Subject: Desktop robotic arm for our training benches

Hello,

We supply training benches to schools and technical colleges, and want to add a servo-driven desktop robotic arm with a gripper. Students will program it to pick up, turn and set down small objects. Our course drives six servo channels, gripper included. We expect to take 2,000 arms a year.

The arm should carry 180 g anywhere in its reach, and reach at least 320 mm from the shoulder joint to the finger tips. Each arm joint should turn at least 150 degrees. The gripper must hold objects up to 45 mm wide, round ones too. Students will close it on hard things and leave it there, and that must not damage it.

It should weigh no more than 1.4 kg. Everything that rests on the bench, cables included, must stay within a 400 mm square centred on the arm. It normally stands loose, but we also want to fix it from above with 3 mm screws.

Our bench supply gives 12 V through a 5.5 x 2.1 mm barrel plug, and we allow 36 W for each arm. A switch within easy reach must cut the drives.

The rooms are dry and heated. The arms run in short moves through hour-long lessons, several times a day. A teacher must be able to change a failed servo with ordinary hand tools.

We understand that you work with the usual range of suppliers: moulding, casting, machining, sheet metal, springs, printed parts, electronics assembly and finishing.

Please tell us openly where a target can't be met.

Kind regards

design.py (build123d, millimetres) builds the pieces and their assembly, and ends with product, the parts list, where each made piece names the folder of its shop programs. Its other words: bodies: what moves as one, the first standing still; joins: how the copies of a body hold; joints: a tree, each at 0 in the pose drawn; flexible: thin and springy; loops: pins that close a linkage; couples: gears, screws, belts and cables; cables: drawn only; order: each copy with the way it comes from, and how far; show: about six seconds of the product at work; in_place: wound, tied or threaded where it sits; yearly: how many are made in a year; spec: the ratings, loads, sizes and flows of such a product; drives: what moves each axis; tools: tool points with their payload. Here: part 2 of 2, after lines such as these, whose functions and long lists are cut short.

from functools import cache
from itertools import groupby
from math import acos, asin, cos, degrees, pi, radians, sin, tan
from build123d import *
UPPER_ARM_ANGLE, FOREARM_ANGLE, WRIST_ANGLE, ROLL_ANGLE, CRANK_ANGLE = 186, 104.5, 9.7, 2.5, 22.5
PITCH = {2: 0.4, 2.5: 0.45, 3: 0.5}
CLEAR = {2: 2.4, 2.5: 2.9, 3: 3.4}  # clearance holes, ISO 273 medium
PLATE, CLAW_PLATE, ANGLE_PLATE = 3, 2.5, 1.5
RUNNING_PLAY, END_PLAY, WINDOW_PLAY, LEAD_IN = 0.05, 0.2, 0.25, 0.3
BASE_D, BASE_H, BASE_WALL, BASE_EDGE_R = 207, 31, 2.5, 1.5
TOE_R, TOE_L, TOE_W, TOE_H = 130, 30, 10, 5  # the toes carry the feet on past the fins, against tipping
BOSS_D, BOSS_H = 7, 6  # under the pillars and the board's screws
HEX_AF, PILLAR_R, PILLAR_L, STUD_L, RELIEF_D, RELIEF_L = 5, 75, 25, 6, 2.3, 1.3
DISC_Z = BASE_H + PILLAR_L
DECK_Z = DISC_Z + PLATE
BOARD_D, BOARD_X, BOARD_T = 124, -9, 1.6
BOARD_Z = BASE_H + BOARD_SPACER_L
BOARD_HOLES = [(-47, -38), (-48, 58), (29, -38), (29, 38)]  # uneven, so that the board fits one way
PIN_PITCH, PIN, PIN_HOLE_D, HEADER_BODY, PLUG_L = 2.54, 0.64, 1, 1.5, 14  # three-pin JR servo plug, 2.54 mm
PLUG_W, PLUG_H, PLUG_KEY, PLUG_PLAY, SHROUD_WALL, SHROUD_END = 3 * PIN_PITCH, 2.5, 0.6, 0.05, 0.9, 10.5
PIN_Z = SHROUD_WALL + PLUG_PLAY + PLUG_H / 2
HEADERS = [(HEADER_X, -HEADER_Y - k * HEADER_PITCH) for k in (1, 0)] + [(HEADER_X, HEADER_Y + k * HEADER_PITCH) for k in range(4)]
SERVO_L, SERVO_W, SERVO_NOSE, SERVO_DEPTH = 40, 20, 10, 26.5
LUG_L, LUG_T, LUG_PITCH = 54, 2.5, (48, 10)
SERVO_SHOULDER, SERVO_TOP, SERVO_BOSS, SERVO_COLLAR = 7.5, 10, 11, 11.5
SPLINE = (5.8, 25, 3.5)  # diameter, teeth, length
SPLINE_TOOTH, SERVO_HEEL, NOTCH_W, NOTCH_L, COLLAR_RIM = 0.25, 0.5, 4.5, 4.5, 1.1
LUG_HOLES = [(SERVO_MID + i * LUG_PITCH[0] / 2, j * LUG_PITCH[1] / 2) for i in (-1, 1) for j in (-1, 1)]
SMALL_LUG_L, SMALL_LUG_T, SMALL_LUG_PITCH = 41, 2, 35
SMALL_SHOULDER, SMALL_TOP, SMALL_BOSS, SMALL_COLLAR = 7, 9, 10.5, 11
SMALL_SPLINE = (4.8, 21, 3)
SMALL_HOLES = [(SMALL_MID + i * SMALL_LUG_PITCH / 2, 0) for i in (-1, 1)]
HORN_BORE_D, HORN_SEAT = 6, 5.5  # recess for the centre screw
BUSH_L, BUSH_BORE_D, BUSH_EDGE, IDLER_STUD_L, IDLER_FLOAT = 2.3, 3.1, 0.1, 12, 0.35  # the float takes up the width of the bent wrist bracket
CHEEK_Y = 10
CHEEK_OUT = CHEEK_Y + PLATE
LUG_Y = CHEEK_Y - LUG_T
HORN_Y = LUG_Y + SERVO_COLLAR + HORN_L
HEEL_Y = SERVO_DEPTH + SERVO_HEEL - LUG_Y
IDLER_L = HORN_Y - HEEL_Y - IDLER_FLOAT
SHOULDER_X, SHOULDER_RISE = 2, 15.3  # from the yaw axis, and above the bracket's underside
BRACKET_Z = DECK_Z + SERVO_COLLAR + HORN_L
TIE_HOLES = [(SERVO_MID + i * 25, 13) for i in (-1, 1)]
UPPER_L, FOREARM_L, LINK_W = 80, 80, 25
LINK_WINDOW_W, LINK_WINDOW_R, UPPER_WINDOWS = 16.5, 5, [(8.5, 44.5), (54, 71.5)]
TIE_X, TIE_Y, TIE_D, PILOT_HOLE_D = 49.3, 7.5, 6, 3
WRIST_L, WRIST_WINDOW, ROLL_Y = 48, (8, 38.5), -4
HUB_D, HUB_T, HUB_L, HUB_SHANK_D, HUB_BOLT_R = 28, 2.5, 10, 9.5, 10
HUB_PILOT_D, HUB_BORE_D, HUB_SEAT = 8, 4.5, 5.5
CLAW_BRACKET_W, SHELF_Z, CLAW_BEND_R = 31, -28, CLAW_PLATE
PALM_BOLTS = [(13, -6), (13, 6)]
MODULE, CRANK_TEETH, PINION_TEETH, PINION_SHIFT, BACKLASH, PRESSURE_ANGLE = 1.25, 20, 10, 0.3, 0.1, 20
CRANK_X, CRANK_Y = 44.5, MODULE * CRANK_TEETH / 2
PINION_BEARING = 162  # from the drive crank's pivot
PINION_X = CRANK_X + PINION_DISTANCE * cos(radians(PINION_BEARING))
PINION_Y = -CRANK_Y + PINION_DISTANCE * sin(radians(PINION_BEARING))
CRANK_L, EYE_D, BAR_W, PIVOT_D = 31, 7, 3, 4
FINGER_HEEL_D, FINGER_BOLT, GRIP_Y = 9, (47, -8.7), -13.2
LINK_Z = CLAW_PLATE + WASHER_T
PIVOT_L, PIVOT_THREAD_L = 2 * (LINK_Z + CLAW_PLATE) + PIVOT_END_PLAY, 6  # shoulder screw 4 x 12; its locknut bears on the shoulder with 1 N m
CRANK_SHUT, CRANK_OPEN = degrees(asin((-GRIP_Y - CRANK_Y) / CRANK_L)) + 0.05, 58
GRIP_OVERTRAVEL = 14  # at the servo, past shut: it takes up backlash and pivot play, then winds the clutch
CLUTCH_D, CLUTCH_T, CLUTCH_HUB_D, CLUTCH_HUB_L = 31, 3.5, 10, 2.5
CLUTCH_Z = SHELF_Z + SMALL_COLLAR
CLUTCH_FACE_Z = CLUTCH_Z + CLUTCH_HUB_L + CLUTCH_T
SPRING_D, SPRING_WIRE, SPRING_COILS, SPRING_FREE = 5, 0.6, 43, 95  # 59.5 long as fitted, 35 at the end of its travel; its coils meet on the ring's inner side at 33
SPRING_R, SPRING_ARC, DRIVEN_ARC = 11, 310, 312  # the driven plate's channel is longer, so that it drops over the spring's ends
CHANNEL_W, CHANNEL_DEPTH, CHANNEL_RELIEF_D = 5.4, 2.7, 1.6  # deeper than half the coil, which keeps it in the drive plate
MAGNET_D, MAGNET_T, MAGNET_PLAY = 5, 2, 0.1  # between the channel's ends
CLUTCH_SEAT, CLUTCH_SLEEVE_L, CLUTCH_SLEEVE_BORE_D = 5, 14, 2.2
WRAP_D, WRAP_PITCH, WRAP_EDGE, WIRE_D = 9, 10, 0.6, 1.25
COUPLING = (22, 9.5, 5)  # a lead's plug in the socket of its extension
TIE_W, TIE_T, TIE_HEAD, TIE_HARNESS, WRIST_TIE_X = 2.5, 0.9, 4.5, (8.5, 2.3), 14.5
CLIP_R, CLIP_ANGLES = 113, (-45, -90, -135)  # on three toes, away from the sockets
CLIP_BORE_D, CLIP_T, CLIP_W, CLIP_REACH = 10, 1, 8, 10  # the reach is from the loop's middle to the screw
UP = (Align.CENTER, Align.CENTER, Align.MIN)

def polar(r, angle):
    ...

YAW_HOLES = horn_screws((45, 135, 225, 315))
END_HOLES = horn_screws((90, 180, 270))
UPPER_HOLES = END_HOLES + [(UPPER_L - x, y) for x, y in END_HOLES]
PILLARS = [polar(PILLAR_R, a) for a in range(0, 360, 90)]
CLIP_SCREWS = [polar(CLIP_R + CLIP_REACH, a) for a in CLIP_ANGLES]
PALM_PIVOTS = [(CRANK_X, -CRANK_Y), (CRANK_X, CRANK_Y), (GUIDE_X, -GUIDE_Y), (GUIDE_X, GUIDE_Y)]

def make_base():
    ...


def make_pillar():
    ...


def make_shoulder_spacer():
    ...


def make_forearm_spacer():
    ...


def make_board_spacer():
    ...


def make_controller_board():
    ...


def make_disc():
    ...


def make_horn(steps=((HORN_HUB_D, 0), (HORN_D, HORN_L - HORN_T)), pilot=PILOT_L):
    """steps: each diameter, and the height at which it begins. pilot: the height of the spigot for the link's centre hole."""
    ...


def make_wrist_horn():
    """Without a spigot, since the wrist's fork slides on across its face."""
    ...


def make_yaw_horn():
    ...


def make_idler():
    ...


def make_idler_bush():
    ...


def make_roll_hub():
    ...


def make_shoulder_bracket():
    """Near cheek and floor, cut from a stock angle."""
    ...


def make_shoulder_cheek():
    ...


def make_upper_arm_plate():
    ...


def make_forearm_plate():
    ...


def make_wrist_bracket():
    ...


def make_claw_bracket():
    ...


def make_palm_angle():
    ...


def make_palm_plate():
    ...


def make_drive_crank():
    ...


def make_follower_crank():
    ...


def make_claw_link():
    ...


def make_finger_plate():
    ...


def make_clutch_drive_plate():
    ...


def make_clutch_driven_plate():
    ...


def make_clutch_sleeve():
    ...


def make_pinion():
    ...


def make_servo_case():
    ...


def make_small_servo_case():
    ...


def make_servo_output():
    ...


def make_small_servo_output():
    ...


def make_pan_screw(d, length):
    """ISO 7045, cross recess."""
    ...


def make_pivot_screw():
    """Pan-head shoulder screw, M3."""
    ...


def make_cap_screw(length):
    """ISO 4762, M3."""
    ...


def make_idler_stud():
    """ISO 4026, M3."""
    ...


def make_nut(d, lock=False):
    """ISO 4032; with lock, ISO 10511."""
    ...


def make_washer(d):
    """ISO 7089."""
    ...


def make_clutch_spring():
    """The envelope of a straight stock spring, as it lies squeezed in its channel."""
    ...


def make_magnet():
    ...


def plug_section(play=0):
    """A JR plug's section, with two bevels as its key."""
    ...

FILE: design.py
def make_servo_header():
    """Three right-angle pins in a keyed shroud; its origin is the middle pin on the board's top face, and the pins point along X."""
    mouth = Plane(origin=(SHROUD_END, 0, PIN_Z), x_dir=(0, 1, 0), z_dir=(1, 0, 0))
    with BuildPart() as header:
        with BuildSketch(mouth):
            Rectangle(PLUG_W + 2 * (PLUG_PLAY + SHROUD_WALL), 2 * PIN_Z)
        extrude(amount=HEADER_BODY - SHROUD_END)
        with BuildSketch(mouth):
            add(plug_section(PLUG_PLAY))
        extrude(amount=HEADER_BODY + PIN_PITCH - SHROUD_END, mode=Mode.SUBTRACT)
        chamfer(header.faces().sort_by(Axis.X)[-1].inner_wires()[0].edges(), LEAD_IN)
        with Locations((-PIN / 2, 0, PIN_Z + PIN / 2)), GridLocations(0, PIN_PITCH, 1, 3):
            Box(10, PIN, PIN, align=(Align.MIN, Align.CENTER, Align.MAX))
            Box(PIN, PIN, 5, align=(Align.MIN, Align.CENTER, Align.MAX))
    return header.part


def make_servo_plug():
    """Its mouth is at the origin."""
    with BuildPart() as plug:
        with BuildSketch(Plane.YZ):
            add(plug_section())
        extrude(amount=PLUG_L)
        with GridLocations(0, PIN_PITCH, 1, 3):
            Box(7, PIN - 0.02, PIN, align=(Align.MIN, Align.CENTER, Align.CENTER), mode=Mode.SUBTRACT)
    return plug.part


def make_lead_coupling():
    length, width, height = COUPLING
    with BuildPart() as coupling:
        Box(length - 6, width, height)
        chamfer(coupling.edges().filter_by(Axis.X), 0.5)
        Box(length, 3 * PIN_PITCH, PIN_PITCH + 1)
    return coupling.part


def make_cable_tie():
    """Drawn tight round a rail of a link, whose edge is at the origin, and the harness beside it."""
    rail, (x, y) = (LINK_W - LINK_WINDOW_W) / 2, TIE_HARNESS
    with BuildSketch() as loop:
        with BuildLine():
            Polyline((PLATE, 0), (0, 0), (0, rail))
            TangentArc((0, rail), (x, y + WRAP_D / 2), tangent=(1, 1))
            ThreePointArc((x, y + WRAP_D / 2), (x + WRAP_D / 2, y), (x, y - WRAP_D / 2))
            RadiusArc((x, y - WRAP_D / 2), (PLATE + 1, -0.3), WRAP_D)
            Line((PLATE + 1, -0.3), (PLATE, 0))
        make_face()
    with BuildPart() as tie:
        with BuildSketch(Plane.YZ):
            add(loop.sketch)
            offset(amount=TIE_T)
            add(loop.sketch, mode=Mode.SUBTRACT)
        extrude(amount=TIE_W / 2, both=True)
        with Locations((0, PLATE + 1, y + WRAP_D / 2 + TIE_T / 3)):
            Box(TIE_HEAD, TIE_HEAD, TIE_HEAD - 1, align=UP)
    return tie.part


def make_cable_clip():
    """P-clip: its loop stands on the origin, and its two tabs reach out along X to the screw."""
    bore, end = CLIP_BORE_D / 2, CLIP_REACH + CLIP_W / 2
    corner = (2 * (CLIP_T * bore) ** 0.5, 2 * CLIP_T)  # where the tabs meet the loop
    with BuildPart() as clip:
        with BuildSketch(Plane.XZ):
            with BuildLine():
                Polyline((0, 0), (end, 0), (end, 2 * CLIP_T), corner)
                ThreePointArc(corner, (0, 2 * (bore + CLIP_T)), (0, 0))
            make_face()
            with Locations((0, bore + CLIP_T)):
                Circle(bore, mode=Mode.SUBTRACT)
        extrude(amount=CLIP_W / 2, both=True)
        with Locations((CLIP_REACH, 0, 0)):
            Cylinder(CLEAR[3] / 2, 2 * CLIP_T, align=UP, mode=Mode.SUBTRACT)
    return clip.part


# ======== Frames: X along each link, Y along its joint
NEAR, FAR, FLIP, AHEAD = Rot(90, 0, 0), Rot(-90, 0, 0), Rot(180, 0, 0), Plane.YZ.location
YAW_SERVO = Pos(0, 0, DECK_Z) * Rot(0, 0, 180)
SHOULDER = Pos(SHOULDER_X, 0, BRACKET_Z + SHOULDER_RISE)
UPPER_ARM = SHOULDER * Rot(0, -UPPER_ARM_ANGLE, 0)
ELBOW = UPPER_ARM * Pos(UPPER_L, 0, 0)
FOREARM = ELBOW * Rot(0, UPPER_ARM_ANGLE - FOREARM_ANGLE, 0)
FOREARM_TOP = FOREARM * Pos(FOREARM_L, 0, 0) * Rot(0, 180, 0)
WRIST = FOREARM * Pos(FOREARM_L, 0, 0) * Rot(0, FOREARM_ANGLE - WRIST_ANGLE, 0)
ROLL_SERVO = WRIST * Pos(WRIST_L, ROLL_Y, 0) * AHEAD
CLAW = WRIST * Pos(WRIST_L + SMALL_COLLAR + HUB_L, ROLL_Y, 0) * Rot(ROLL_ANGLE, 0, 0)
ROLL_OUTPUT = ROLL_SERVO * Rot(0, 0, 90 + ROLL_ANGLE)
GRIP_SERVO = CLAW * Pos(PINION_X, PINION_Y, SHELF_Z) * Rot(0, 0, 90)
GEAR_RATIO = CRANK_TEETH / PINION_TEETH
PINION = CLAW * Pos(PINION_X, PINION_Y, 0) * Rot(0, 0, PINION_BEARING - 180 + GEAR_RATIO * CRANK_ANGLE)
PITCH_CASES = [SHOULDER, FOREARM, FOREARM_TOP]
PITCH_OUTPUTS = [UPPER_ARM, ELBOW, WRIST]
SWINGS = [CLAW * Pos(x, y) * Rot(0, 0, CRANK_ANGLE if y > 0 else -CRANK_ANGLE) for x, y in PALM_PIVOTS]
FINGERS = [CLAW * Pos(CRANK_X, way * CRANK_Y) * Pos(*polar(CRANK_L, way * CRANK_ANGLE)) * side for way, side in ((-1, FLIP), (1, Pos()))]
PIVOTS = SWINGS + [swing * Pos(CRANK_L, 0) for swing in SWINGS]


def near(frame, y, x=0, z=0):
    """A place on a link, facing its horn side."""
    return frame * Pos(x, -y, z) * NEAR


def far(frame, y, x=0, z=0):
    """A place on a link, facing its idler side."""
    return frame * Pos(x, y, z) * FAR


def point(frame, x=0, y=0, z=0):
    return [round(v, 3) for v in (frame * Pos(x, y, z)).position]


def way(frame, x=0, y=0, z=0):
    return [round(v, 5) for v in (frame * Pos(x, y, z)).position - frame.position]


def copies(name, first, last=None):
    return [f"{name}-{k}" for k in range(first, (last or first) + 1)]


# ======== The harness: paths are lists of (body, point)
FRAMES = {"base": Pos(), "shoulder": SHOULDER, "upper arm": UPPER_ARM, "forearm": FOREARM, "wrist": WRIST, "palm": CLAW}
RIBBON_FACE = Vector(-1, -4, 6).normalized()  # the way the flat leads face
WIRE_FINISHES = ("#6b3322 plastic", "#c8321e plastic", "#f08c1e plastic")


def run(body, *points):
    return [(body, (FRAMES[body] * Pos(*p)).position) for p in points]


def headings(path):
    legs = [(b - a).normalized() for (_, a), (_, b) in zip(path, path[1:])]
    return [(a + b).normalized() for a, b in zip(legs[:1] + legs, legs + legs[-1:])]


def shifted(path, across, over):
    sides = [(t, t.cross(RIBBON_FACE).normalized()) for t in headings(path)]
    return [(body, p + side * across + side.cross(t) * over) for (body, p), (t, side) in zip(path, sides)]


def cable(d, finish, path):
    return {"d": d, "finish": finish, "through": [[body, [round(v, 2) for v in p], [round(v, 3) for v in t]] for (body, p), t in zip(path, headings(path))]}


def lane(path, k):
    """Lead k's place in the stack of six inside the wrap."""
    return shifted(path, 0.6 * (-1) ** k, (k - 2.5) * WIRE_D * 0.9)


def to_plug(k):
    """From the wrap's end the leads fan out, one over another, and run straight into their plugs."""
    x, y = HEADERS[k]
    tail, start, z = x - HEADER_BODY - PIN_PITCH - PLUG_L, FLOOR_RUN[-1][1].Y, BOARD_Z + BOARD_T + PIN_Z
    return run("base", *[(tail - back, start + share * (y - start), z + rise * abs(y - start)) for back, share, rise in ((12, 0.35, 0.09), (7, 0.9, 0.04), (3, 1, 0), (0, 1, 0))])


def trunk(k):
    """From the shoulder to the board; the leads pass under the front spacer, each lapping the next, clear of the servo's lug and its nut."""
    y = (k - 2) * 2 * WIRE_D
    return run("shoulder", (29.5, y, 11.8), (33.5, y, 8.4)) + lane(YAW_RUN + FLOOR_RUN, k) + to_plug(k)


def beside(path, k):
    """A place on the wrap at the path's point k, with X along the path."""
    t = headings(path)[k]
    return Plane(path[k][1], t, t.cross(RIBBON_FACE).cross(t)).location * Pos(0, 0, (WRAP_D + COUPLING[2]) / 2 - 1)


def parted(path, coupling):
    """A servo's own lead and its extension, which meet in the coupling."""
    half = COUPLING[0] / 2
    near_by = [k for k, (_, p) in enumerate(path) if (p - coupling.position).length < half + 3 * WIRE_D + WRAP_D / 2]
    middle = min(near_by, key=lambda k: (path[k][1] - coupling.position).length)
    first, last = middle - (middle - 1 in near_by), middle + (middle + 1 in near_by)
    mouths = [(path[middle][0], (coupling * Pos(x, 0)).position) for x in (-half - 2, -half, half, half + 2)]
    return path[:first] + mouths[:2], mouths[2:] + path[last + 1:]


def wires(path):
    return [cable(WIRE_D, finish, shifted(path, k * WIRE_D, 0)) for k, finish in enumerate(WIRE_FINISHES, -1)]


def wrap(path):
    """Spiral wrap: a clear sleeve, with its winding edge along each stretch that stays with one link."""
    lines = [cable(WRAP_D, "clear", path)]
    for body, stretch in groupby(zip(path, headings(path)), lambda place: place[0][0]):
        points, tangents = zip(*[(p, t) for (_, p), t in stretch])
        if len(points) > 1:
            axis = Edge.make_spline(list(points), list(tangents))
            steps, side, edge = round(5 * axis.length / WRAP_PITCH), RIBBON_FACE, []
            for k in range(steps + 1):
                ahead = axis % (k / steps)
                side = ahead.cross(side).cross(ahead).normalized().rotate(Axis((0, 0, 0), ahead), 360 / 5)
                edge.append((body, axis @ (k / steps) + side * WRAP_D / 2))
            lines.append(cable(WRAP_EDGE, "#e4dfe0 plastic", edge))
    return lines


CLAW_RUN = run("palm", (44, -45, -20), (31, -45, -10), (16, -41, -3)) + run("wrist", (51, -37, 4), (28, -35, 8))
WRIST_RUN = (run("wrist", (13, -35, 10), (-2, -39, 4), (-12, -40, -5), (-19, -40, -17)) + run("forearm", (44, -40, 16))
             + run("upper arm", (96, -40, -20), (88, -44, -1), (79, -53, 3), (71, -44, 1), (63, -29, -1)))
ARM_RUN = run("upper arm", (58, -21, -7), (49, -21, -13), (36, -20, -17)) + run("shoulder", (-18, -9, 26), (-4, -3, 31), (8, 0, 28), (22, 2, 17))
YAW_RUN = run("shoulder", (42, 3, 0), (48, 7, 2)) + run("base", (62, 25, 97), (81, 42, 80), (93, 33, 67), (76, 12, 69), (61, 1, 60))
FLOOR_RUN = run("base", (60, -9, 46), (68, -28, 43), (87, -38, 40), (98, -45, 30), (99, -56, 18), (91, -66, 12),
                *[(*polar(CLIP_R, -45 - 22.5 * k), TOE_H + CLIP_T + CLIP_BORE_D / 2) for k in range(6)],  # over the toes, through the clips
                (-114, -22, 12), (-119, -3, 17), (-118, 13, 27), (-110, 24, 36), (-98, 25, 40))
CLIPS = [Rot(0, 0, a) * Pos(CLIP_R, 0, TOE_H) for a in CLIP_ANGLES]
COUPLINGS = [beside(FLOOR_RUN, 9), beside(FLOOR_RUN, 3), beside(WRIST_RUN, 8), beside(YAW_RUN, 3), beside(ARM_RUN, 3), beside(WRIST_RUN, 2)]  # in the order of the headers
TIES = [WRIST * Pos(WRIST_TIE_X, -HORN_Y, LINK_WINDOW_W / 2) * Rot(0, 0, 180),
        UPPER_ARM * Pos(TIE_X, -HORN_Y - PLATE, -TIE_Y - TIE_D / 2 * cos(asin(TIE_W / TIE_D))) * Rot(0, 180, 0)]


if __name__ == "__main__":
    pillar, board_spacer, header, plug = make_pillar(), make_board_spacer(), make_servo_header(), make_servo_plug()
    case, output, small_case, small_output = make_servo_case(), make_servo_output(), make_small_servo_case(), make_small_servo_output()
    horn, idler, bush, stud = make_horn(), make_idler(), make_idler_bush(), make_idler_stud()
    shoulder_spacer, forearm_spacer = make_shoulder_spacer(), make_forearm_spacer()
    upper_plate, forearm_plate = make_upper_arm_plate(), make_forearm_plate()
    angle, palm, link, finger, pivot, magnet = make_palm_angle(), make_palm_plate(), make_claw_link(), make_finger_plate(), make_pivot_screw(), make_magnet()
    board_top, angle_z, nut_y = BOARD_Z + BOARD_T, CLAW_PLATE + ANGLE_PLATE, HEEL_Y + BUSH_L + 0.5
    outer_lugs, inner_lugs = [[(f, x, z) for f in PITCH_CASES[1:] for x, z in holes] for holes in (LUG_HOLES[:2], LUG_HOLES[2:])]
    short_lugs = [(SHOULDER, x, z) for x, z in LUG_HOLES] + inner_lugs
    ties = [(SHOULDER, x, z) for x, z in TIE_HOLES]
    link_ends = [(UPPER_ARM, x, z) for x, z in UPPER_HOLES] + [(WRIST, x, z) for x, z in END_HOLES]
    assembly = Compound(children=[
        Pos() * make_base(),  # Base-1
        *[Pos(x, y, BASE_H) * pillar for x, y in PILLARS],  # Pillar
        *[Pos(x, y, BASE_H) * board_spacer for x, y in BOARD_HOLES],  # Board spacer
        Pos(0, 0, BOARD_Z) * make_controller_board(),  # Controller board-1
        *[Pos(x, y, board_top) * make_pan_screw(3, 12) for x, y in BOARD_HOLES],  # Board screw
        *[Pos(x, y, board_top) * Rot(0, 0, 180) * header for x, y in HEADERS],  # Servo header
        *[Pos(x, y, board_top) * Rot(0, 0, 180) * Pos(HEADER_BODY + PIN_PITCH, 0, PIN_Z) * plug for x, y in HEADERS],  # Servo plug
        Pos(0, 0, DISC_Z) * make_disc(),  # Disc-1
        *[Pos(x, y, DECK_Z) * make_nut(3) for x, y in PILLARS],  # Nut M3
        YAW_SERVO * case,  # Servo case-1
        YAW_SERVO * Rot(0, 0, 45) * output,  # Servo output-1
        *[YAW_SERVO * Pos(x, y, LUG_T) * make_washer(3) for x, y in LUG_HOLES],  # Washer M3
        *[YAW_SERVO * Pos(x, y, LUG_T + 0.5) * make_pan_screw(3, 10) for x, y in LUG_HOLES],  # Yaw servo screw
        *[YAW_SERVO * Pos(x, y, -PLATE) * FLIP * make_nut(3) for x, y in LUG_HOLES],  # Nut M3
        YAW_SERVO * Rot(0, 0, 45) * Pos(0, 0, SERVO_COLLAR) * make_yaw_horn(),  # Yaw horn-1
        YAW_SERVO * Pos(0, 0, SERVO_COLLAR + HORN_SEAT) * make_pan_screw(3, 6),  # Horn screw-1
        SHOULDER * make_shoulder_bracket(),  # Shoulder bracket-1
        *[Pos(x, y, BRACKET_Z + PLATE) * make_pan_screw(2.5, 8) for x, y in YAW_HOLES],  # Screw M2.5x8
        near(SHOULDER, -CHEEK_OUT) * make_shoulder_cheek(),  # Shoulder cheek-1
        *[far(f, -CHEEK_Y, x, z) * shoulder_spacer for f, x, z in ties],  # Shoulder spacer
        *[near(f, LUG_Y) * case for f in PITCH_CASES],  # Servo case
        *[near(f, LUG_Y) * output for f in PITCH_OUTPUTS],  # Servo output
        *[near(f, LUG_Y + SERVO_COLLAR) * horn for f in PITCH_OUTPUTS[:2]],  # Horn
        near(WRIST, LUG_Y + SERVO_COLLAR) * make_wrist_horn(),  # Wrist horn-1
        *[near(f, LUG_Y + SERVO_COLLAR + HORN_SEAT) * make_pan_screw(3, 6) for f in PITCH_OUTPUTS],  # Horn screw
        *[far(f, HORN_Y - END_PLAY) * stud for f in PITCH_CASES],  # Idler stud
        *[far(f, HEEL_Y) * bush for f in PITCH_CASES],  # Idler bush
        *[far(f, HORN_Y - IDLER_L) * idler for f in PITCH_OUTPUTS],  # Idler
        *[far(f, HEEL_Y + BUSH_L) * make_washer(3) for f in PITCH_CASES],  # Washer M3
        *[far(f, nut_y) * make_nut(3, True) for f in PITCH_CASES],  # Locknut
        *[near(f, CHEEK_OUT, x, z) * make_pan_screw(2.5, 8) for f, x, z in short_lugs],  # Screw M2.5x8
        *[far(f, -LUG_Y, x, z) * Rot(0, 0, 30) * make_nut(2.5) for f, x, z in short_lugs],  # Nut M2.5
        *[side(f, CHEEK_OUT, x, z) * make_pan_screw(2.5, 8) for side in (near, far) for f, x, z in ties],  # Screw M2.5x8
        *[near(FOREARM, y) * forearm_plate for y in (CHEEK_Y, -CHEEK_OUT)],  # Forearm plate
        *[far(f, -LUG_Y, x, z) * Rot(0, 0, 30) * forearm_spacer for f, x, z in outer_lugs],  # Forearm spacer
        *[near(f, CHEEK_OUT, x, z) * make_pan_screw(2.5, 10) for f, x, z in outer_lugs],  # Screw M2.5x10
        *[far(f, CHEEK_OUT, x, z) * make_pan_screw(2.5, 8) for f, x, z in outer_lugs],  # Screw M2.5x8
        *[side(UPPER_ARM, HORN_Y) * upper_plate for side in (near, far)],  # Upper arm plate
        WRIST * make_wrist_bracket(),  # Wrist bracket-1
        *[side(f, HORN_Y + PLATE, x, z) * make_pan_screw(2.5, 6) for side in (near, far) for f, x, z in link_ends],  # Link screw
        *[f * small_case for f in (ROLL_SERVO, GRIP_SERVO)],  # Small servo case
        *[f * small_output for f in (ROLL_OUTPUT, PINION * Pos(0, 0, SHELF_Z))],  # Small servo output
        *[ROLL_SERVO * Pos(x, y, SMALL_LUG_T) * make_pan_screw(2, 8) for x, y in SMALL_HOLES],  # Small servo screw
        *[f * Pos(x, y, -t) * FLIP * make_washer(2) for f, t in ((ROLL_SERVO, PLATE), (GRIP_SERVO, CLAW_PLATE)) for x, y in SMALL_HOLES],  # Washer M2
        *[ROLL_SERVO * Pos(x, y, -PLATE - 0.3) * FLIP * Rot(0, 0, 30) * make_nut(2) for x, y in SMALL_HOLES],  # Nut M2
        *[GRIP_SERVO * Pos(x, y, -CLAW_PLATE - 0.3) * FLIP * make_pan_screw(2, 8) for x, y in SMALL_HOLES],  # Small servo screw
        *[GRIP_SERVO * Pos(x, y, SMALL_LUG_T) * Rot(0, 0, 30) * make_nut(2) for x, y in SMALL_HOLES],  # Nut M2
        ROLL_OUTPUT * Pos(0, 0, SMALL_COLLAR) * make_roll_hub(),  # Roll hub-1
        ROLL_OUTPUT * Pos(0, 0, SMALL_COLLAR + HUB_SEAT) * make_pan_screw(2, 6),  # Hub screw-1
        CLAW * make_claw_bracket(),  # Claw bracket-1
        *[CLAW * side * angle for side in (Pos(), FLIP)],  # Palm angle
        *[CLAW * side * Pos(-HUB_T, 0, HUB_BOLT_R) * AHEAD * FLIP * make_cap_screw(12) for side in (Pos(), FLIP)],  # Hub bolt
        *[CLAW * side * Pos(angle_z, 0, HUB_BOLT_R) * AHEAD * make_nut(3, True) for side in (Pos(), FLIP)],  # Locknut
        *[CLAW * Pos(0, 0, z) * palm for z in (-CLAW_PLATE, 0)],  # Palm plate
        *[CLAW * Pos(x, y, -angle_z) * FLIP * make_pan_screw(3, 14) for x, y in PALM_BOLTS],  # Palm bolt
        *[CLAW * Pos(x, y, angle_z) * make_nut(3, True) for x, y in PALM_BOLTS],  # Locknut
        SWINGS[0] * Pos(0, 0, -LINK_Z - CLAW_PLATE) * make_drive_crank(),  # Drive crank-1
        SWINGS[1] * Pos(0, 0, -LINK_Z - CLAW_PLATE) * make_follower_crank(),  # Follower crank-1
        *[f * Pos(0, 0, LINK_Z) * link for f in SWINGS],  # Claw link
        *[f * Pos(0, 0, -LINK_Z - CLAW_PLATE) * link for f in SWINGS[2:]],  # Claw link
        *[f * Pos(0, 0, z) * finger for f, layers in zip(FINGERS, ((0, -CLAW_PLATE), (-CLAW_PLATE, 0))) for z in layers],  # Finger plate
        *[f * Pos(*FINGER_BOLT) * side * Pos(0, 0, CLAW_PLATE) * make_pan_screw(3, 8) for f, side in zip(FINGERS, (Pos(), FLIP))],  # Finger screw
        *[f * Pos(*FINGER_BOLT) * side * Pos(0, 0, CLAW_PLATE) * make_nut(3) for f, side in zip(FINGERS, (FLIP, Pos()))],  # Nut M3
        *[f * Pos(0, 0, z) * make_washer(4) for z in (-LINK_Z, CLAW_PLATE) for f in PIVOTS],  # Pivot washer
        *[f * FLIP * Pos(0, 0, PIVOT_L / 2) * pivot for f in PIVOTS],  # Pivot screw
        *[f * Pos(0, 0, PIVOT_L / 2) * make_washer(3) for f in PIVOTS],  # Washer M3
        *[f * Pos(0, 0, PIVOT_L / 2 + 0.5) * make_nut(3, True) for f in PIVOTS],  # Locknut
        PINION * Pos(0, 0, CLUTCH_Z) * make_clutch_drive_plate(),  # Clutch drive plate-1
        PINION * Pos(0, 0, CLUTCH_FACE_Z) * make_clutch_driven_plate(),  # Clutch driven plate-1
        PINION * Pos(0, 0, CLUTCH_FACE_Z - CHANNEL_DEPTH + SPRING_D / 2) * make_clutch_spring(),  # Clutch spring-1
        *[PINION * Pos(0, -SPRING_R, CLUTCH_FACE_Z) * side * Pos(0, 0, MAGNET_PLAY) * magnet for side in (FLIP, Pos())],  # Clutch magnet
        PINION * Pos(0, 0, CLUTCH_Z + CLUTCH_SEAT) * make_clutch_sleeve(),  # Clutch sleeve-1
        PINION * Pos(0, 0, CLUTCH_FACE_Z + CLUTCH_T) * make_pinion(),  # Pinion-1
        PINION * Pos(0, 0, CLUTCH_Z + CLUTCH_SEAT + CLUTCH_SLEEVE_L) * make_washer(2),  # Washer M2-5
        PINION * Pos(0, 0, CLUTCH_Z + CLUTCH_SEAT + CLUTCH_SLEEVE_L + 0.3) * make_pan_screw(2, 20),  # Pinion screw-1
        *[f * make_lead_coupling() for f in COUPLINGS],  # Lead coupling
        *[f * make_cable_tie() for f in TIES],  # Cable tie
        *[f * make_cable_clip() for f in CLIPS],  # Cable clip
        *[f * Pos(CLIP_REACH, 0, 2 * CLIP_T) * make_pan_screw(3, 6) for f in CLIPS],  # Clip screw
    ])


def made(name, material, finish, threads=None):
    return {name: {"folder": name.lower().replace(" ", "_"), "material": material, "finish": finish, **({"threads": threads} if threads else {})}}


def thread(d, x, y, start, end, male=False):
    return {"male": male, "d": d, "pitch": PITCH[d], "from": [x, y, start], "to": [x, y, end]}


def hinge(name, on, moves, frame, axis, limits=None, **more):
    return {"name": name, "type": "hinge", "on": on, "moves": moves, "at": point(frame), "axis": way(frame, *axis), **({"range": limits} if limits else {}), **more}


def put(names, frame=Pos(), side=(0, 0, 1), travel=40):
    """A step of assembly: the copies come from that side of the frame."""
    return {"put": [names] if isinstance(names, str) else names, "from": way(frame, *side), "travel": travel}


X, Y, Z, BACK, FRONT, BELOW = (1, 0, 0), (0, 1, 0), (0, 0, 1), (-1, 0, 0), (0, -1, 0), (0, 0, -1)
SHEET, BAR, BRASS = "aluminium 5052-H32", "aluminium 6061-T6", "brass C360"
SILVER, SATIN = "#c6c9cc paint", "aluminium"
STANDARD_SERVO = "standard hobby servo S06NF-U 6 V 1.32 N m, metal gears 310:1, two ball bearings, potentiometer encoder, M3 pivot insert in the lid"
SMALL_SERVO = "mini hobby servo S05NF 6 V 0.31 N m, metal gears, potentiometer encoder"
HORNS = ["Horn-1", "Horn-2", "Wrist horn-1"]


def pivot_set(*numbers):
    """Three washers, shoulder screw and locknut of these pivots of the claw."""
    return [name for k in numbers for name in (f"Pivot washer-{k}", f"Pivot washer-{k + 8}", f"Pivot screw-{k}", f"Washer M3-{k + 7}", f"Locknut-{k + 7}")]


def idler_fixing(k):
    return [f"Idler stud-{k}", f"Idler bush-{k}", f"Washer M3-{k + 4}", f"Locknut-{k}"]


def horn_set(k):
    return [f"Servo output-{k + 1}", HORNS[k - 1], f"Horn screw-{k + 1}", f"Idler-{k}"]


def horn_and_idler(k):
    """The steps that give pitch servo k its horn and its idler."""
    return [put(HORNS[k - 1], side=FRONT), put(f"Horn screw-{k + 1}", side=FRONT),
            *[put(f"{name}-{n}", side=Y) for name, n in (("Idler stud", k), ("Idler bush", k), ("Idler", k), ("Washer M3", k + 4), ("Locknut", k))]]


GRIP_RANGE = [round(GEAR_RATIO * (a - CRANK_ANGLE) - over, 1) for a, over in ((CRANK_SHUT, GRIP_OVERTRAVEL), (CRANK_OPEN, 0))]  # centred in the servo's 180 degrees
LINK_BODIES = ["near rear link", "far rear link", "near upper guide", "far upper guide", "near lower guide", "far lower guide"]
LINK_SWINGS = SWINGS + SWINGS[2:]

# Electrics
#   12 V, 5 A: adapter -> jack J1 -> fuse F1 -> polarity guard Q1 -> Q2, worked by the main switch SW1 at the disc's rim (it cuts all drives) -> U4 and Q4
#   Q4 feeds both converters only while the controller holds it on: the servos are dead in reset and in programming, after a stall that backing off doesn't end, and at the button board's stop key
#   6.25 V rail B, 5 A, converter U3: yaw 1.8 A (J11), shoulder 1.8 A (J12), wrist roll 0.7 A (J13), at stall
#   6.25 V rail A, 5 A, converter U2: elbow 1.8 A (J14), wrist pitch 1.8 A (J15), grip 0.7 A (J16), at stall
#   5 V, 0.2 A, regulator U4: ATmega64, lamps, buzzer, and the sockets for button board (J2), programmer and ISP (J3), I2C and spare I/O (J4)
#   Each servo holds its own driver and potentiometer; its lead carries ground (brown), 6 V (red) and the pulse (orange), which a resistor holds low.
#   Each output has a resettable fuse that trips within the plugs' 3 A (F2 to F7), and its return passes a 50 milliohm 1 W shunt, by which the controller senses a stall.
#   Fuse, shunt and 22 AWG extension lose 0.35 V at stall, which leaves the servo 5.9 V.
LEADS = [
    run("base", (11.6, 0, 35.5), (16, 0, 37), (20, 0, 42), (31, 2, 48), (48, 2, 50)) + lane(FLOOR_RUN, 0) + to_plug(0),
    run("shoulder", (-11.6, 16, 0), (-20, 18, 1), (-24, 8, 6), (-22, -1, 16), (-11, -4, 18), (8, -5, 14), (22, -6, 12.5)) + trunk(1),
    run("wrist", (32.5, -12, 0), (32, -17, -5), (27, -24, -5), (22, -32, 3)) + lane(WRIST_RUN + ARM_RUN, 2) + trunk(2),
    run("forearm", (-11.6, 16, 0), (-21, 17, -2)) + run("upper arm", (68, 8, 19), (58, -8, 8)) + lane(ARM_RUN[1:], 3) + trunk(3),
    run("forearm", (91.6, 16, 0), (98, 20, -1), (103, 13, -6), (99, -3, -12)) + run("wrist", (18, -12, 12), (25, -20, 5), (23, -29, 3)) + lane(WRIST_RUN + ARM_RUN, 4) + trunk(4),
    run("palm", (26, -14.6, -43.5), (29, -23, -40), (38, -31, -32), (47, -40, -25)) + lane(CLAW_RUN + WRIST_RUN + ARM_RUN, 5) + trunk(5),
]
CABLES = wrap(CLAW_RUN + WRIST_RUN + ARM_RUN) + wrap(YAW_RUN + FLOOR_RUN)
CABLES += [wire for lead, coupling in zip(LEADS, COUPLINGS) for path in parted(lead, coupling) for wire in wires(path)]

product = {
    "name": "Six-servo desktop robot arm with parallel gripper",
    "yearly": 2000,
    "pieces": {
        **made("Base", "aluminium A380", "#0c0d10 paint", [thread(3, x, y, BASE_H - BOSS_H, BASE_H) for x, y in PILLARS + BOARD_HOLES] + [thread(3, x, y, 0, TOE_H) for x, y in CLIP_SCREWS]),
        **made("Pillar", BRASS, "brass", [thread(3, 0, 0, -RELIEF_L, -STUD_L, True), thread(3, 0, 0, PILLAR_L + RELIEF_L, PILLAR_L + STUD_L, True)]),
        **made("Board spacer", BRASS, "brass"),
        **made("Controller board", "FR4", "#12305e plastic"),
        **made("Disc", SHEET, SILVER),
        **made("Yaw horn", BAR, SATIN),
        **made("Horn", BAR, SATIN),
        **made("Wrist horn", BAR, SATIN),
        **made("Idler", BAR, SATIN),
        **made("Idler bush", BRASS, "brass"),
        **made("Shoulder bracket", "aluminium 6063-T6", SILVER),
        **made("Shoulder cheek", SHEET, SILVER),
        **made("Shoulder spacer", BRASS, "brass"),
        **made("Upper arm plate", SHEET, SILVER),
        **made("Forearm plate", SHEET, SILVER),
        **made("Forearm spacer", BRASS, "brass"),
        **made("Wrist bracket", SHEET, SILVER),
        **made("Roll hub", BAR, SATIN),
        **made("Claw bracket", SHEET, SATIN),
        **made("Palm angle", SHEET, SATIN),
        **made("Palm plate", SHEET, SATIN),
        **made("Drive crank", BAR, SATIN),
        **made("Follower crank", BAR, SATIN),
        **made("Claw link", SHEET, SATIN),
        **made("Finger plate", SHEET, SATIN),
        **made("Clutch drive plate", BAR, "nickel"),
        **made("Clutch driven plate", BAR, "nickel"),
        **made("Clutch sleeve", BRASS, "brass"),
        **made("Pinion", BRASS, "nickel"),
        "Servo case": {"bought": STANDARD_SERVO, "finish": "black plastic", "material": "PA6-GF30", "grams": 50, "threads": [thread(3, 0, 0, -SERVO_DEPTH - SERVO_HEEL, 5.5 - SERVO_DEPTH)]},
        "Servo output": {"bought": STANDARD_SERVO, "finish": "brass", "material": "brass C360", "grams": 5, "threads": [thread(3, 0, 0, SERVO_COLLAR + SPLINE[2], SERVO_COLLAR + SPLINE[2] - 6)]},
        "Small servo case": {"bought": SMALL_SERVO, "finish": "black plastic", "material": "PA6-GF30", "grams": 18},
        "Small servo output": {"bought": SMALL_SERVO, "finish": "brass", "material": "brass C360", "grams": 2, "threads": [thread(2, 0, 0, SMALL_COLLAR + SMALL_SPLINE[2], SMALL_COLLAR + SMALL_SPLINE[2] - 6)]},
        "Servo header": {"bought": "shrouded header 1x3 right-angle 2.54 mm 3 A, keyed for a JR plug", "finish": "black plastic", "material": "brass C260", "grams": 0.6},  # brass pins in a nylon shroud
        "Servo plug": {"bought": "JR servo plug 3-pin 3 A, keyed", "finish": "black plastic", "material": "PA6", "grams": 0.5},
        "Lead coupling": {"bought": "servo extension plug and socket 3-pin 3 A, keyed", "finish": "black plastic", "material": "PA6", "grams": 1.2},
        "Cable tie": {"bought": "cable tie 2.5 x 100", "finish": "#e6e2d2 plastic", "material": "PA6", "grams": 0.2, "flexible": True},
        "Cable clip": {"bought": "nylon P-clip 10 mm, for an M3 screw", "finish": "black plastic", "material": "PA6", "grams": 0.5},
        "Clutch spring": {"bought": f"compression spring {SPRING_WIRE} x {SPRING_D} x {SPRING_FREE}, {SPRING_COILS} active coils, closed and ground ends, music wire", "finish": "steel", "material": "spring steel", "grams": 1.5},
        "Clutch magnet": {"bought": "MAGNET 5x2"},
        "Idler stud": {"bought": "ISO4026 M3x12", "finish": "zinc steel"},
        "Board screw": {"bought": "ISO7045 M3x12"},
        "Yaw servo screw": {"bought": "ISO7045 M3x10"},
        "Horn screw": {"bought": "ISO7045 M3x6"},
        "Clip screw": {"bought": "ISO7045 M3x6"},
        "Finger screw": {"bought": "ISO7045 M3x8"},
        "Pivot screw": {"bought": "pan-head shoulder screw 4 x 12, M3 x 6, class 10.9", "finish": "zinc steel", "material": "bolt steel 23MnB4", "grams": 1.9,
                        "threads": [thread(3, 0, 0, -PIVOT_L, -PIVOT_L - PIVOT_THREAD_L, True)]},
        "Link screw": {"bought": "ISO7045 M2.5x6"},
        "Screw M2.5x8": {"bought": "ISO7045 M2.5x8"},
        "Screw M2.5x10": {"bought": "ISO7045 M2.5x10"},
        "Small servo screw": {"bought": "ISO7045 M2x8"},
        "Hub screw": {"bought": "ISO7045 M2x6"},
        "Pinion screw": {"bought": "ISO7045 M2x20"},
        "Hub bolt": {"bought": "ISO4762 M3x12", "finish": "zinc steel"},
        "Palm bolt": {"bought": "ISO7045 M3x14"},
        "Nut M2": {"bought": "ISO4032 M2"},
        "Nut M2.5": {"bought": "ISO4032 M2.5"},
        "Nut M3": {"bought": "ISO4032 M3"},
        "Locknut": {"bought": "ISO10511 M3"},
        "Washer M2": {"bought": "ISO7089 M2"},
        "Washer M3": {"bought": "ISO7089 M3"},
        "Pivot washer": {"bought": "ISO7089 M4"},
    },
    "bodies": {
        "base": ["Base-1"],
        "shoulder": ["Servo output-1", "Yaw horn-1", "Horn screw-1", "Shoulder bracket-1", "Shoulder cheek-1", "Servo case-2", *copies("Shoulder spacer", 1, 2),
                     *copies("Screw M2.5x8", 1, 8), *copies("Screw M2.5x8", 13, 16), *copies("Nut M2.5", 1, 4), *idler_fixing(1), "Lead coupling-5"],
        "upper arm": [*copies("Upper arm plate", 1, 2), *horn_set(1), *horn_set(2), *copies("Link screw", 1, 6), *copies("Link screw", 10, 15), "Lead coupling-3", "Cable tie-2"],
        "forearm": [*copies("Forearm plate", 1, 2), *copies("Servo case", 3, 4), *copies("Forearm spacer", 1, 4), *copies("Screw M2.5x10", 1, 4),
                    *copies("Screw M2.5x8", 9, 12), *copies("Screw M2.5x8", 17, 20), *copies("Nut M2.5", 5, 8), *idler_fixing(2), *idler_fixing(3)],
        "wrist": ["Wrist bracket-1", *horn_set(3), *copies("Link screw", 7, 9), *copies("Link screw", 16, 18), "Small servo case-1",
                  *copies("Small servo screw", 1, 2), *copies("Washer M2", 1, 2), *copies("Nut M2", 1, 2), "Lead coupling-6", "Cable tie-1"],
        "palm": ["Small servo output-1", "Roll hub-1", "Hub screw-1", "Claw bracket-1", *copies("Palm angle", 1, 2), *copies("Palm plate", 1, 2), *copies("Hub bolt", 1, 2),
                 *copies("Palm bolt", 1, 2), *copies("Locknut", 4, 7), "Small servo case-2", *copies("Small servo screw", 3, 4), *copies("Washer M2", 3, 4), *copies("Nut M2", 3, 4),
                 *pivot_set(1, 2, 3, 4)],
        "pinion": ["Small servo output-2", "Clutch drive plate-1", "Clutch driven plate-1", "Clutch spring-1", *copies("Clutch magnet", 1, 2), "Clutch sleeve-1",
                   "Pinion-1", "Washer M2-5", "Pinion screw-1"],
        "drive crank": ["Drive crank-1"],
        "follower crank": ["Follower crank-1"],
        "near finger": [*copies("Finger plate", 1, 2), "Finger screw-1", "Nut M3-9", *pivot_set(5, 7)],
        "far finger": [*copies("Finger plate", 3, 4), "Finger screw-2", "Nut M3-10", *pivot_set(6, 8)],
        **{body: [f"Claw link-{k}"] for k, body in enumerate(LINK_BODIES, 1)},
    },
    "joins": [  # screws and plain nuts take medium threadlocker; pivots, idlers, gear teeth and the clutch's channel are greased
        *[[f"Servo header-{k}", "Controller board-1", "solder"] for k in range(1, 7)],
        *[[f"Servo plug-{k}", f"Servo header-{k}", "press"] for k in range(1, 7)],  # sprung contacts, pulled off by hand
        ["Cable tie-1", "Wrist bracket-1", "tie"],
        ["Cable tie-2", "Upper arm plate-1", "tie"],
        ["Clutch magnet-1", "Clutch drive plate-1", "glue"],
        ["Clutch magnet-2", "Clutch driven plate-1", "glue"],
    ],
    "joints": [  # the five arm joints have their servos' 180 degrees; shoulder and elbow sweep theirs with the arm unfolded
        hinge("yaw", "base", "shoulder", YAW_SERVO, Z, [-90, 90]),
        hinge("shoulder", "shoulder", "upper arm", UPPER_ARM, Y, [-2, 178], after={"elbow": FOREARM_ANGLE - UPPER_ARM_ANGLE, "wrist pitch": WRIST_ANGLE - FOREARM_ANGLE}),
        hinge("elbow", "upper arm", "forearm", FOREARM, Y, [-161, 19], after={"shoulder": UPPER_ARM_ANGLE - 90, "wrist pitch": WRIST_ANGLE - FOREARM_ANGLE}),
        hinge("wrist pitch", "forearm", "wrist", WRIST, Y, [-178, 2]),
        hinge("wrist roll", "wrist", "palm", CLAW, X, [-90 - ROLL_ANGLE, 90 - ROLL_ANGLE]),
        hinge("grip", "palm", "pinion", PINION, Z, GRIP_RANGE),
        hinge("drive crank", "palm", "drive crank", SWINGS[0], Z),
        hinge("follower crank", "palm", "follower crank", SWINGS[1], Z),
        hinge("near finger", "drive crank", "near finger", PIVOTS[4], Z),
        hinge("far finger", "follower crank", "far finger", PIVOTS[5], Z),
        *[hinge(body, "palm", body, swing, Z) for body, swing in zip(LINK_BODIES, LINK_SWINGS)],
    ],
    "loops": [{"between": [body, body.split()[0] + " finger"], "at": point(swing, CRANK_L), "axis": way(CLAW, *Z)} for body, swing in zip(LINK_BODIES, LINK_SWINGS)],
    "couples": [
        {"follows": "drive crank", "drive": "grip", "ratio": -1 / GEAR_RATIO, "between": ["Drive crank-1", "Pinion-1"]},
        {"follows": "follower crank", "drive": "drive crank", "ratio": -1, "between": ["Follower crank-1", "Drive crank-1"]},
    ],
    "drives": [  # peak is the stall torque at 6 V; hobby servos state no rated torque, so 0.6 of it is taken
        *[{"joint": joint, "by": [f"Servo case-{k}", f"Servo output-{k}"], "rated": 0.8, "peak": 1.32, "speed": 330, "brake": False}
          for k, joint in enumerate(("yaw", "shoulder", "elbow", "wrist pitch"), 1)],
        *[{"joint": joint, "by": [f"Small servo case-{k}", f"Small servo output-{k}"], "rated": 0.19, "peak": 0.31, "speed": 375, "brake": False}
          for k, joint in enumerate(("wrist roll", "grip"), 1)],
    ],
    # At the full 350 mm the rating leaves 35 g: 180 g there is a stall.
    "tools": [{"on": "Finger plate-2", "at": point(FINGERS[0], FINGER_BOLT[0], GRIP_Y + 1), "payload_kg": 0.18}],
    "cables": CABLES,
    "order": [
        put("Base-1"),
        put(copies("Board spacer", 1, 4)),
        {"group": "controller", "steps": [put("Controller board-1"), put(copies("Servo header", 1, 6))]},
        put("@controller"),
        put(copies("Board screw", 1, 4)),
        put(copies("Pillar", 1, 4)),
        {"group": "deck", "steps": [
            put("Disc-1"), put(["Servo case-1", "Servo output-1"]), put(copies("Washer M3", 1, 4)), put(copies("Yaw servo screw", 1, 4)), put(copies("Nut M3", 5, 8), side=BELOW)]},
        put("@deck", travel=60),
        put(copies("Nut M3", 1, 4)),
        put("Yaw horn-1"), put("Horn screw-1"),
        put("Shoulder bracket-1"), put(copies("Screw M2.5x8", 1, 4)),
        put(["Servo case-2", "Servo output-2"], side=Y), put(copies("Screw M2.5x8", 5, 8), side=FRONT), put(copies("Nut M2.5", 1, 4), side=Y),
        put(copies("Shoulder spacer", 1, 2), side=Y), put(copies("Screw M2.5x8", 13, 14), side=FRONT),
        put("Shoulder cheek-1", side=Y), put(copies("Screw M2.5x8", 15, 16), side=Y),
        *horn_and_idler(1),
        {"group": "forearm", "steps": [
            put("Forearm plate-1"), put(["Servo case-3", "Servo output-3"], side=Y), put(["Servo case-4", "Servo output-4"], side=Y),
            put(copies("Screw M2.5x8", 9, 12), side=FRONT), put(copies("Nut M2.5", 5, 8), side=Y),
            put(copies("Screw M2.5x10", 1, 4), side=FRONT), put(copies("Forearm spacer", 1, 4), side=Y),
            put("Forearm plate-2", side=Y), put(copies("Screw M2.5x8", 17, 20), side=Y),
            *horn_and_idler(2), *horn_and_idler(3)]},
        put("Upper arm plate-1", side=FRONT), put(copies("Link screw", 1, 3), side=FRONT),
        put("@forearm", side=Y, travel=80), put(copies("Link screw", 4, 6), side=FRONT),
        put("Upper arm plate-2", side=Y), put(copies("Link screw", 10, 15), side=Y),
        {"group": "fingers", "steps": [
            put("Palm plate-1", CLAW), put("Palm plate-2", CLAW), put("Palm angle-1", CLAW), put("Palm angle-2", CLAW, BELOW),
            put(copies("Palm bolt", 1, 2), CLAW, BELOW), put(copies("Locknut", 6, 7), CLAW),
            put(copies("Pivot washer", 1, 4), CLAW, BELOW), put("Drive crank-1", CLAW, BELOW), put("Follower crank-1", CLAW, BELOW), put(copies("Claw link", 5, 6), CLAW, BELOW),
            put(copies("Pivot screw", 1, 8), CLAW, BELOW), put(copies("Pivot washer", 5, 12), CLAW),
            put(["Finger plate-1", "Finger plate-3"], CLAW), put(["Finger plate-2", "Finger plate-4"], CLAW),
            put(copies("Finger screw", 1, 2), CLAW, BELOW), put(copies("Nut M3", 9, 10), CLAW),
            put(copies("Pivot washer", 13, 16), CLAW), put(copies("Claw link", 1, 4), CLAW), put(copies("Washer M3", 8, 15), CLAW), put(copies("Locknut", 8, 15), CLAW)]},
        {"group": "upper clutch plate", "steps": [put("Clutch driven plate-1", CLAW), put("Clutch magnet-2", CLAW, BELOW)]},
        {"group": "clutch", "steps": [  # the spring is pushed in from a loading ring; the sleeve guides the upper plate, and the magnets hold it shut
            put("Clutch drive plate-1", CLAW), put("Clutch magnet-1", CLAW), put("Clutch spring-1", CLAW), put("Clutch sleeve-1", CLAW), put("@upper clutch plate", CLAW)]},
        {"group": "wrist", "steps": [  # the claw is built on the hub while the fork is still open behind
            put("Wrist bracket-1"), put(["Small servo case-1", "Small servo output-1"], WRIST, X),
            put(copies("Small servo screw", 1, 2), WRIST, X), put(copies("Washer M2", 1, 2), WRIST, BACK), put(copies("Nut M2", 1, 2), WRIST, BACK),
            put("Roll hub-1", WRIST, X), put("Hub screw-1", WRIST, X),
            put("Claw bracket-1", CLAW, X), put(["Small servo case-2", "Small servo output-2"], CLAW), put("@clutch", CLAW), put("@fingers", CLAW),
            # each locknut is held from the side, and its bolt is driven through a notch of the wrist's window, with the claw rolled by KEY_ROLL
            put("Locknut-4", CLAW), put("Locknut-5", CLAW, Y), put(copies("Hub bolt", 1, 2), CLAW, BACK, 13),
            put("Pinion-1", CLAW), put("Washer M2-5", CLAW), put("Pinion screw-1", CLAW),
            # the gripper servo is screwed down last, with the gauge round the pinion, which sets the mesh
            put("Nut M2-3", CLAW, FRONT), put("Nut M2-4", CLAW, Y), put(copies("Washer M2", 3, 4), CLAW, BELOW), put(copies("Small servo screw", 3, 4), CLAW, BELOW)]},
        put("@wrist", WRIST, X, 60), put(copies("Link screw", 7, 9), side=FRONT), put(copies("Link screw", 16, 18), side=Y),
        put(copies("Servo plug", 1, 6), side=BACK),
        put(copies("Cable clip", 1, 3)), put(copies("Clip screw", 1, 3)),
        put(copies("Lead coupling", 1, 6), side=(0, -1, 1), travel=15),
        {"put": copies("Cable tie", 1, 2), "in_place": "tied"},
    ],
    "show": [
        {"move": {"shoulder": 75, "elbow": -15, "wrist pitch": -60, "grip": 65}, "seconds": 1.2},
        {"move": {"yaw": -50, "shoulder": 110, "elbow": -5, "wrist pitch": -40}, "seconds": 1.2},
        {"move": {"grip": -20}, "seconds": 0.5},
        {"move": {"yaw": 0, "shoulder": 80, "elbow": -25, "wrist pitch": -30, "wrist roll": 80}, "seconds": 1.1},
        {"move": {"yaw": 50, "shoulder": 110, "elbow": -5, "wrist pitch": -40, "wrist roll": 0}, "seconds": 1.1},
        {"move": {"grip": 65}, "seconds": 0.5},
        {"move": {"yaw": 0, "shoulder": 0, "elbow": 0, "wrist pitch": 0, "grip": 0}, "seconds": 1.4},
    ],
    "spec": {"grams": 1210, "volts": 12, "watts": 36},
}
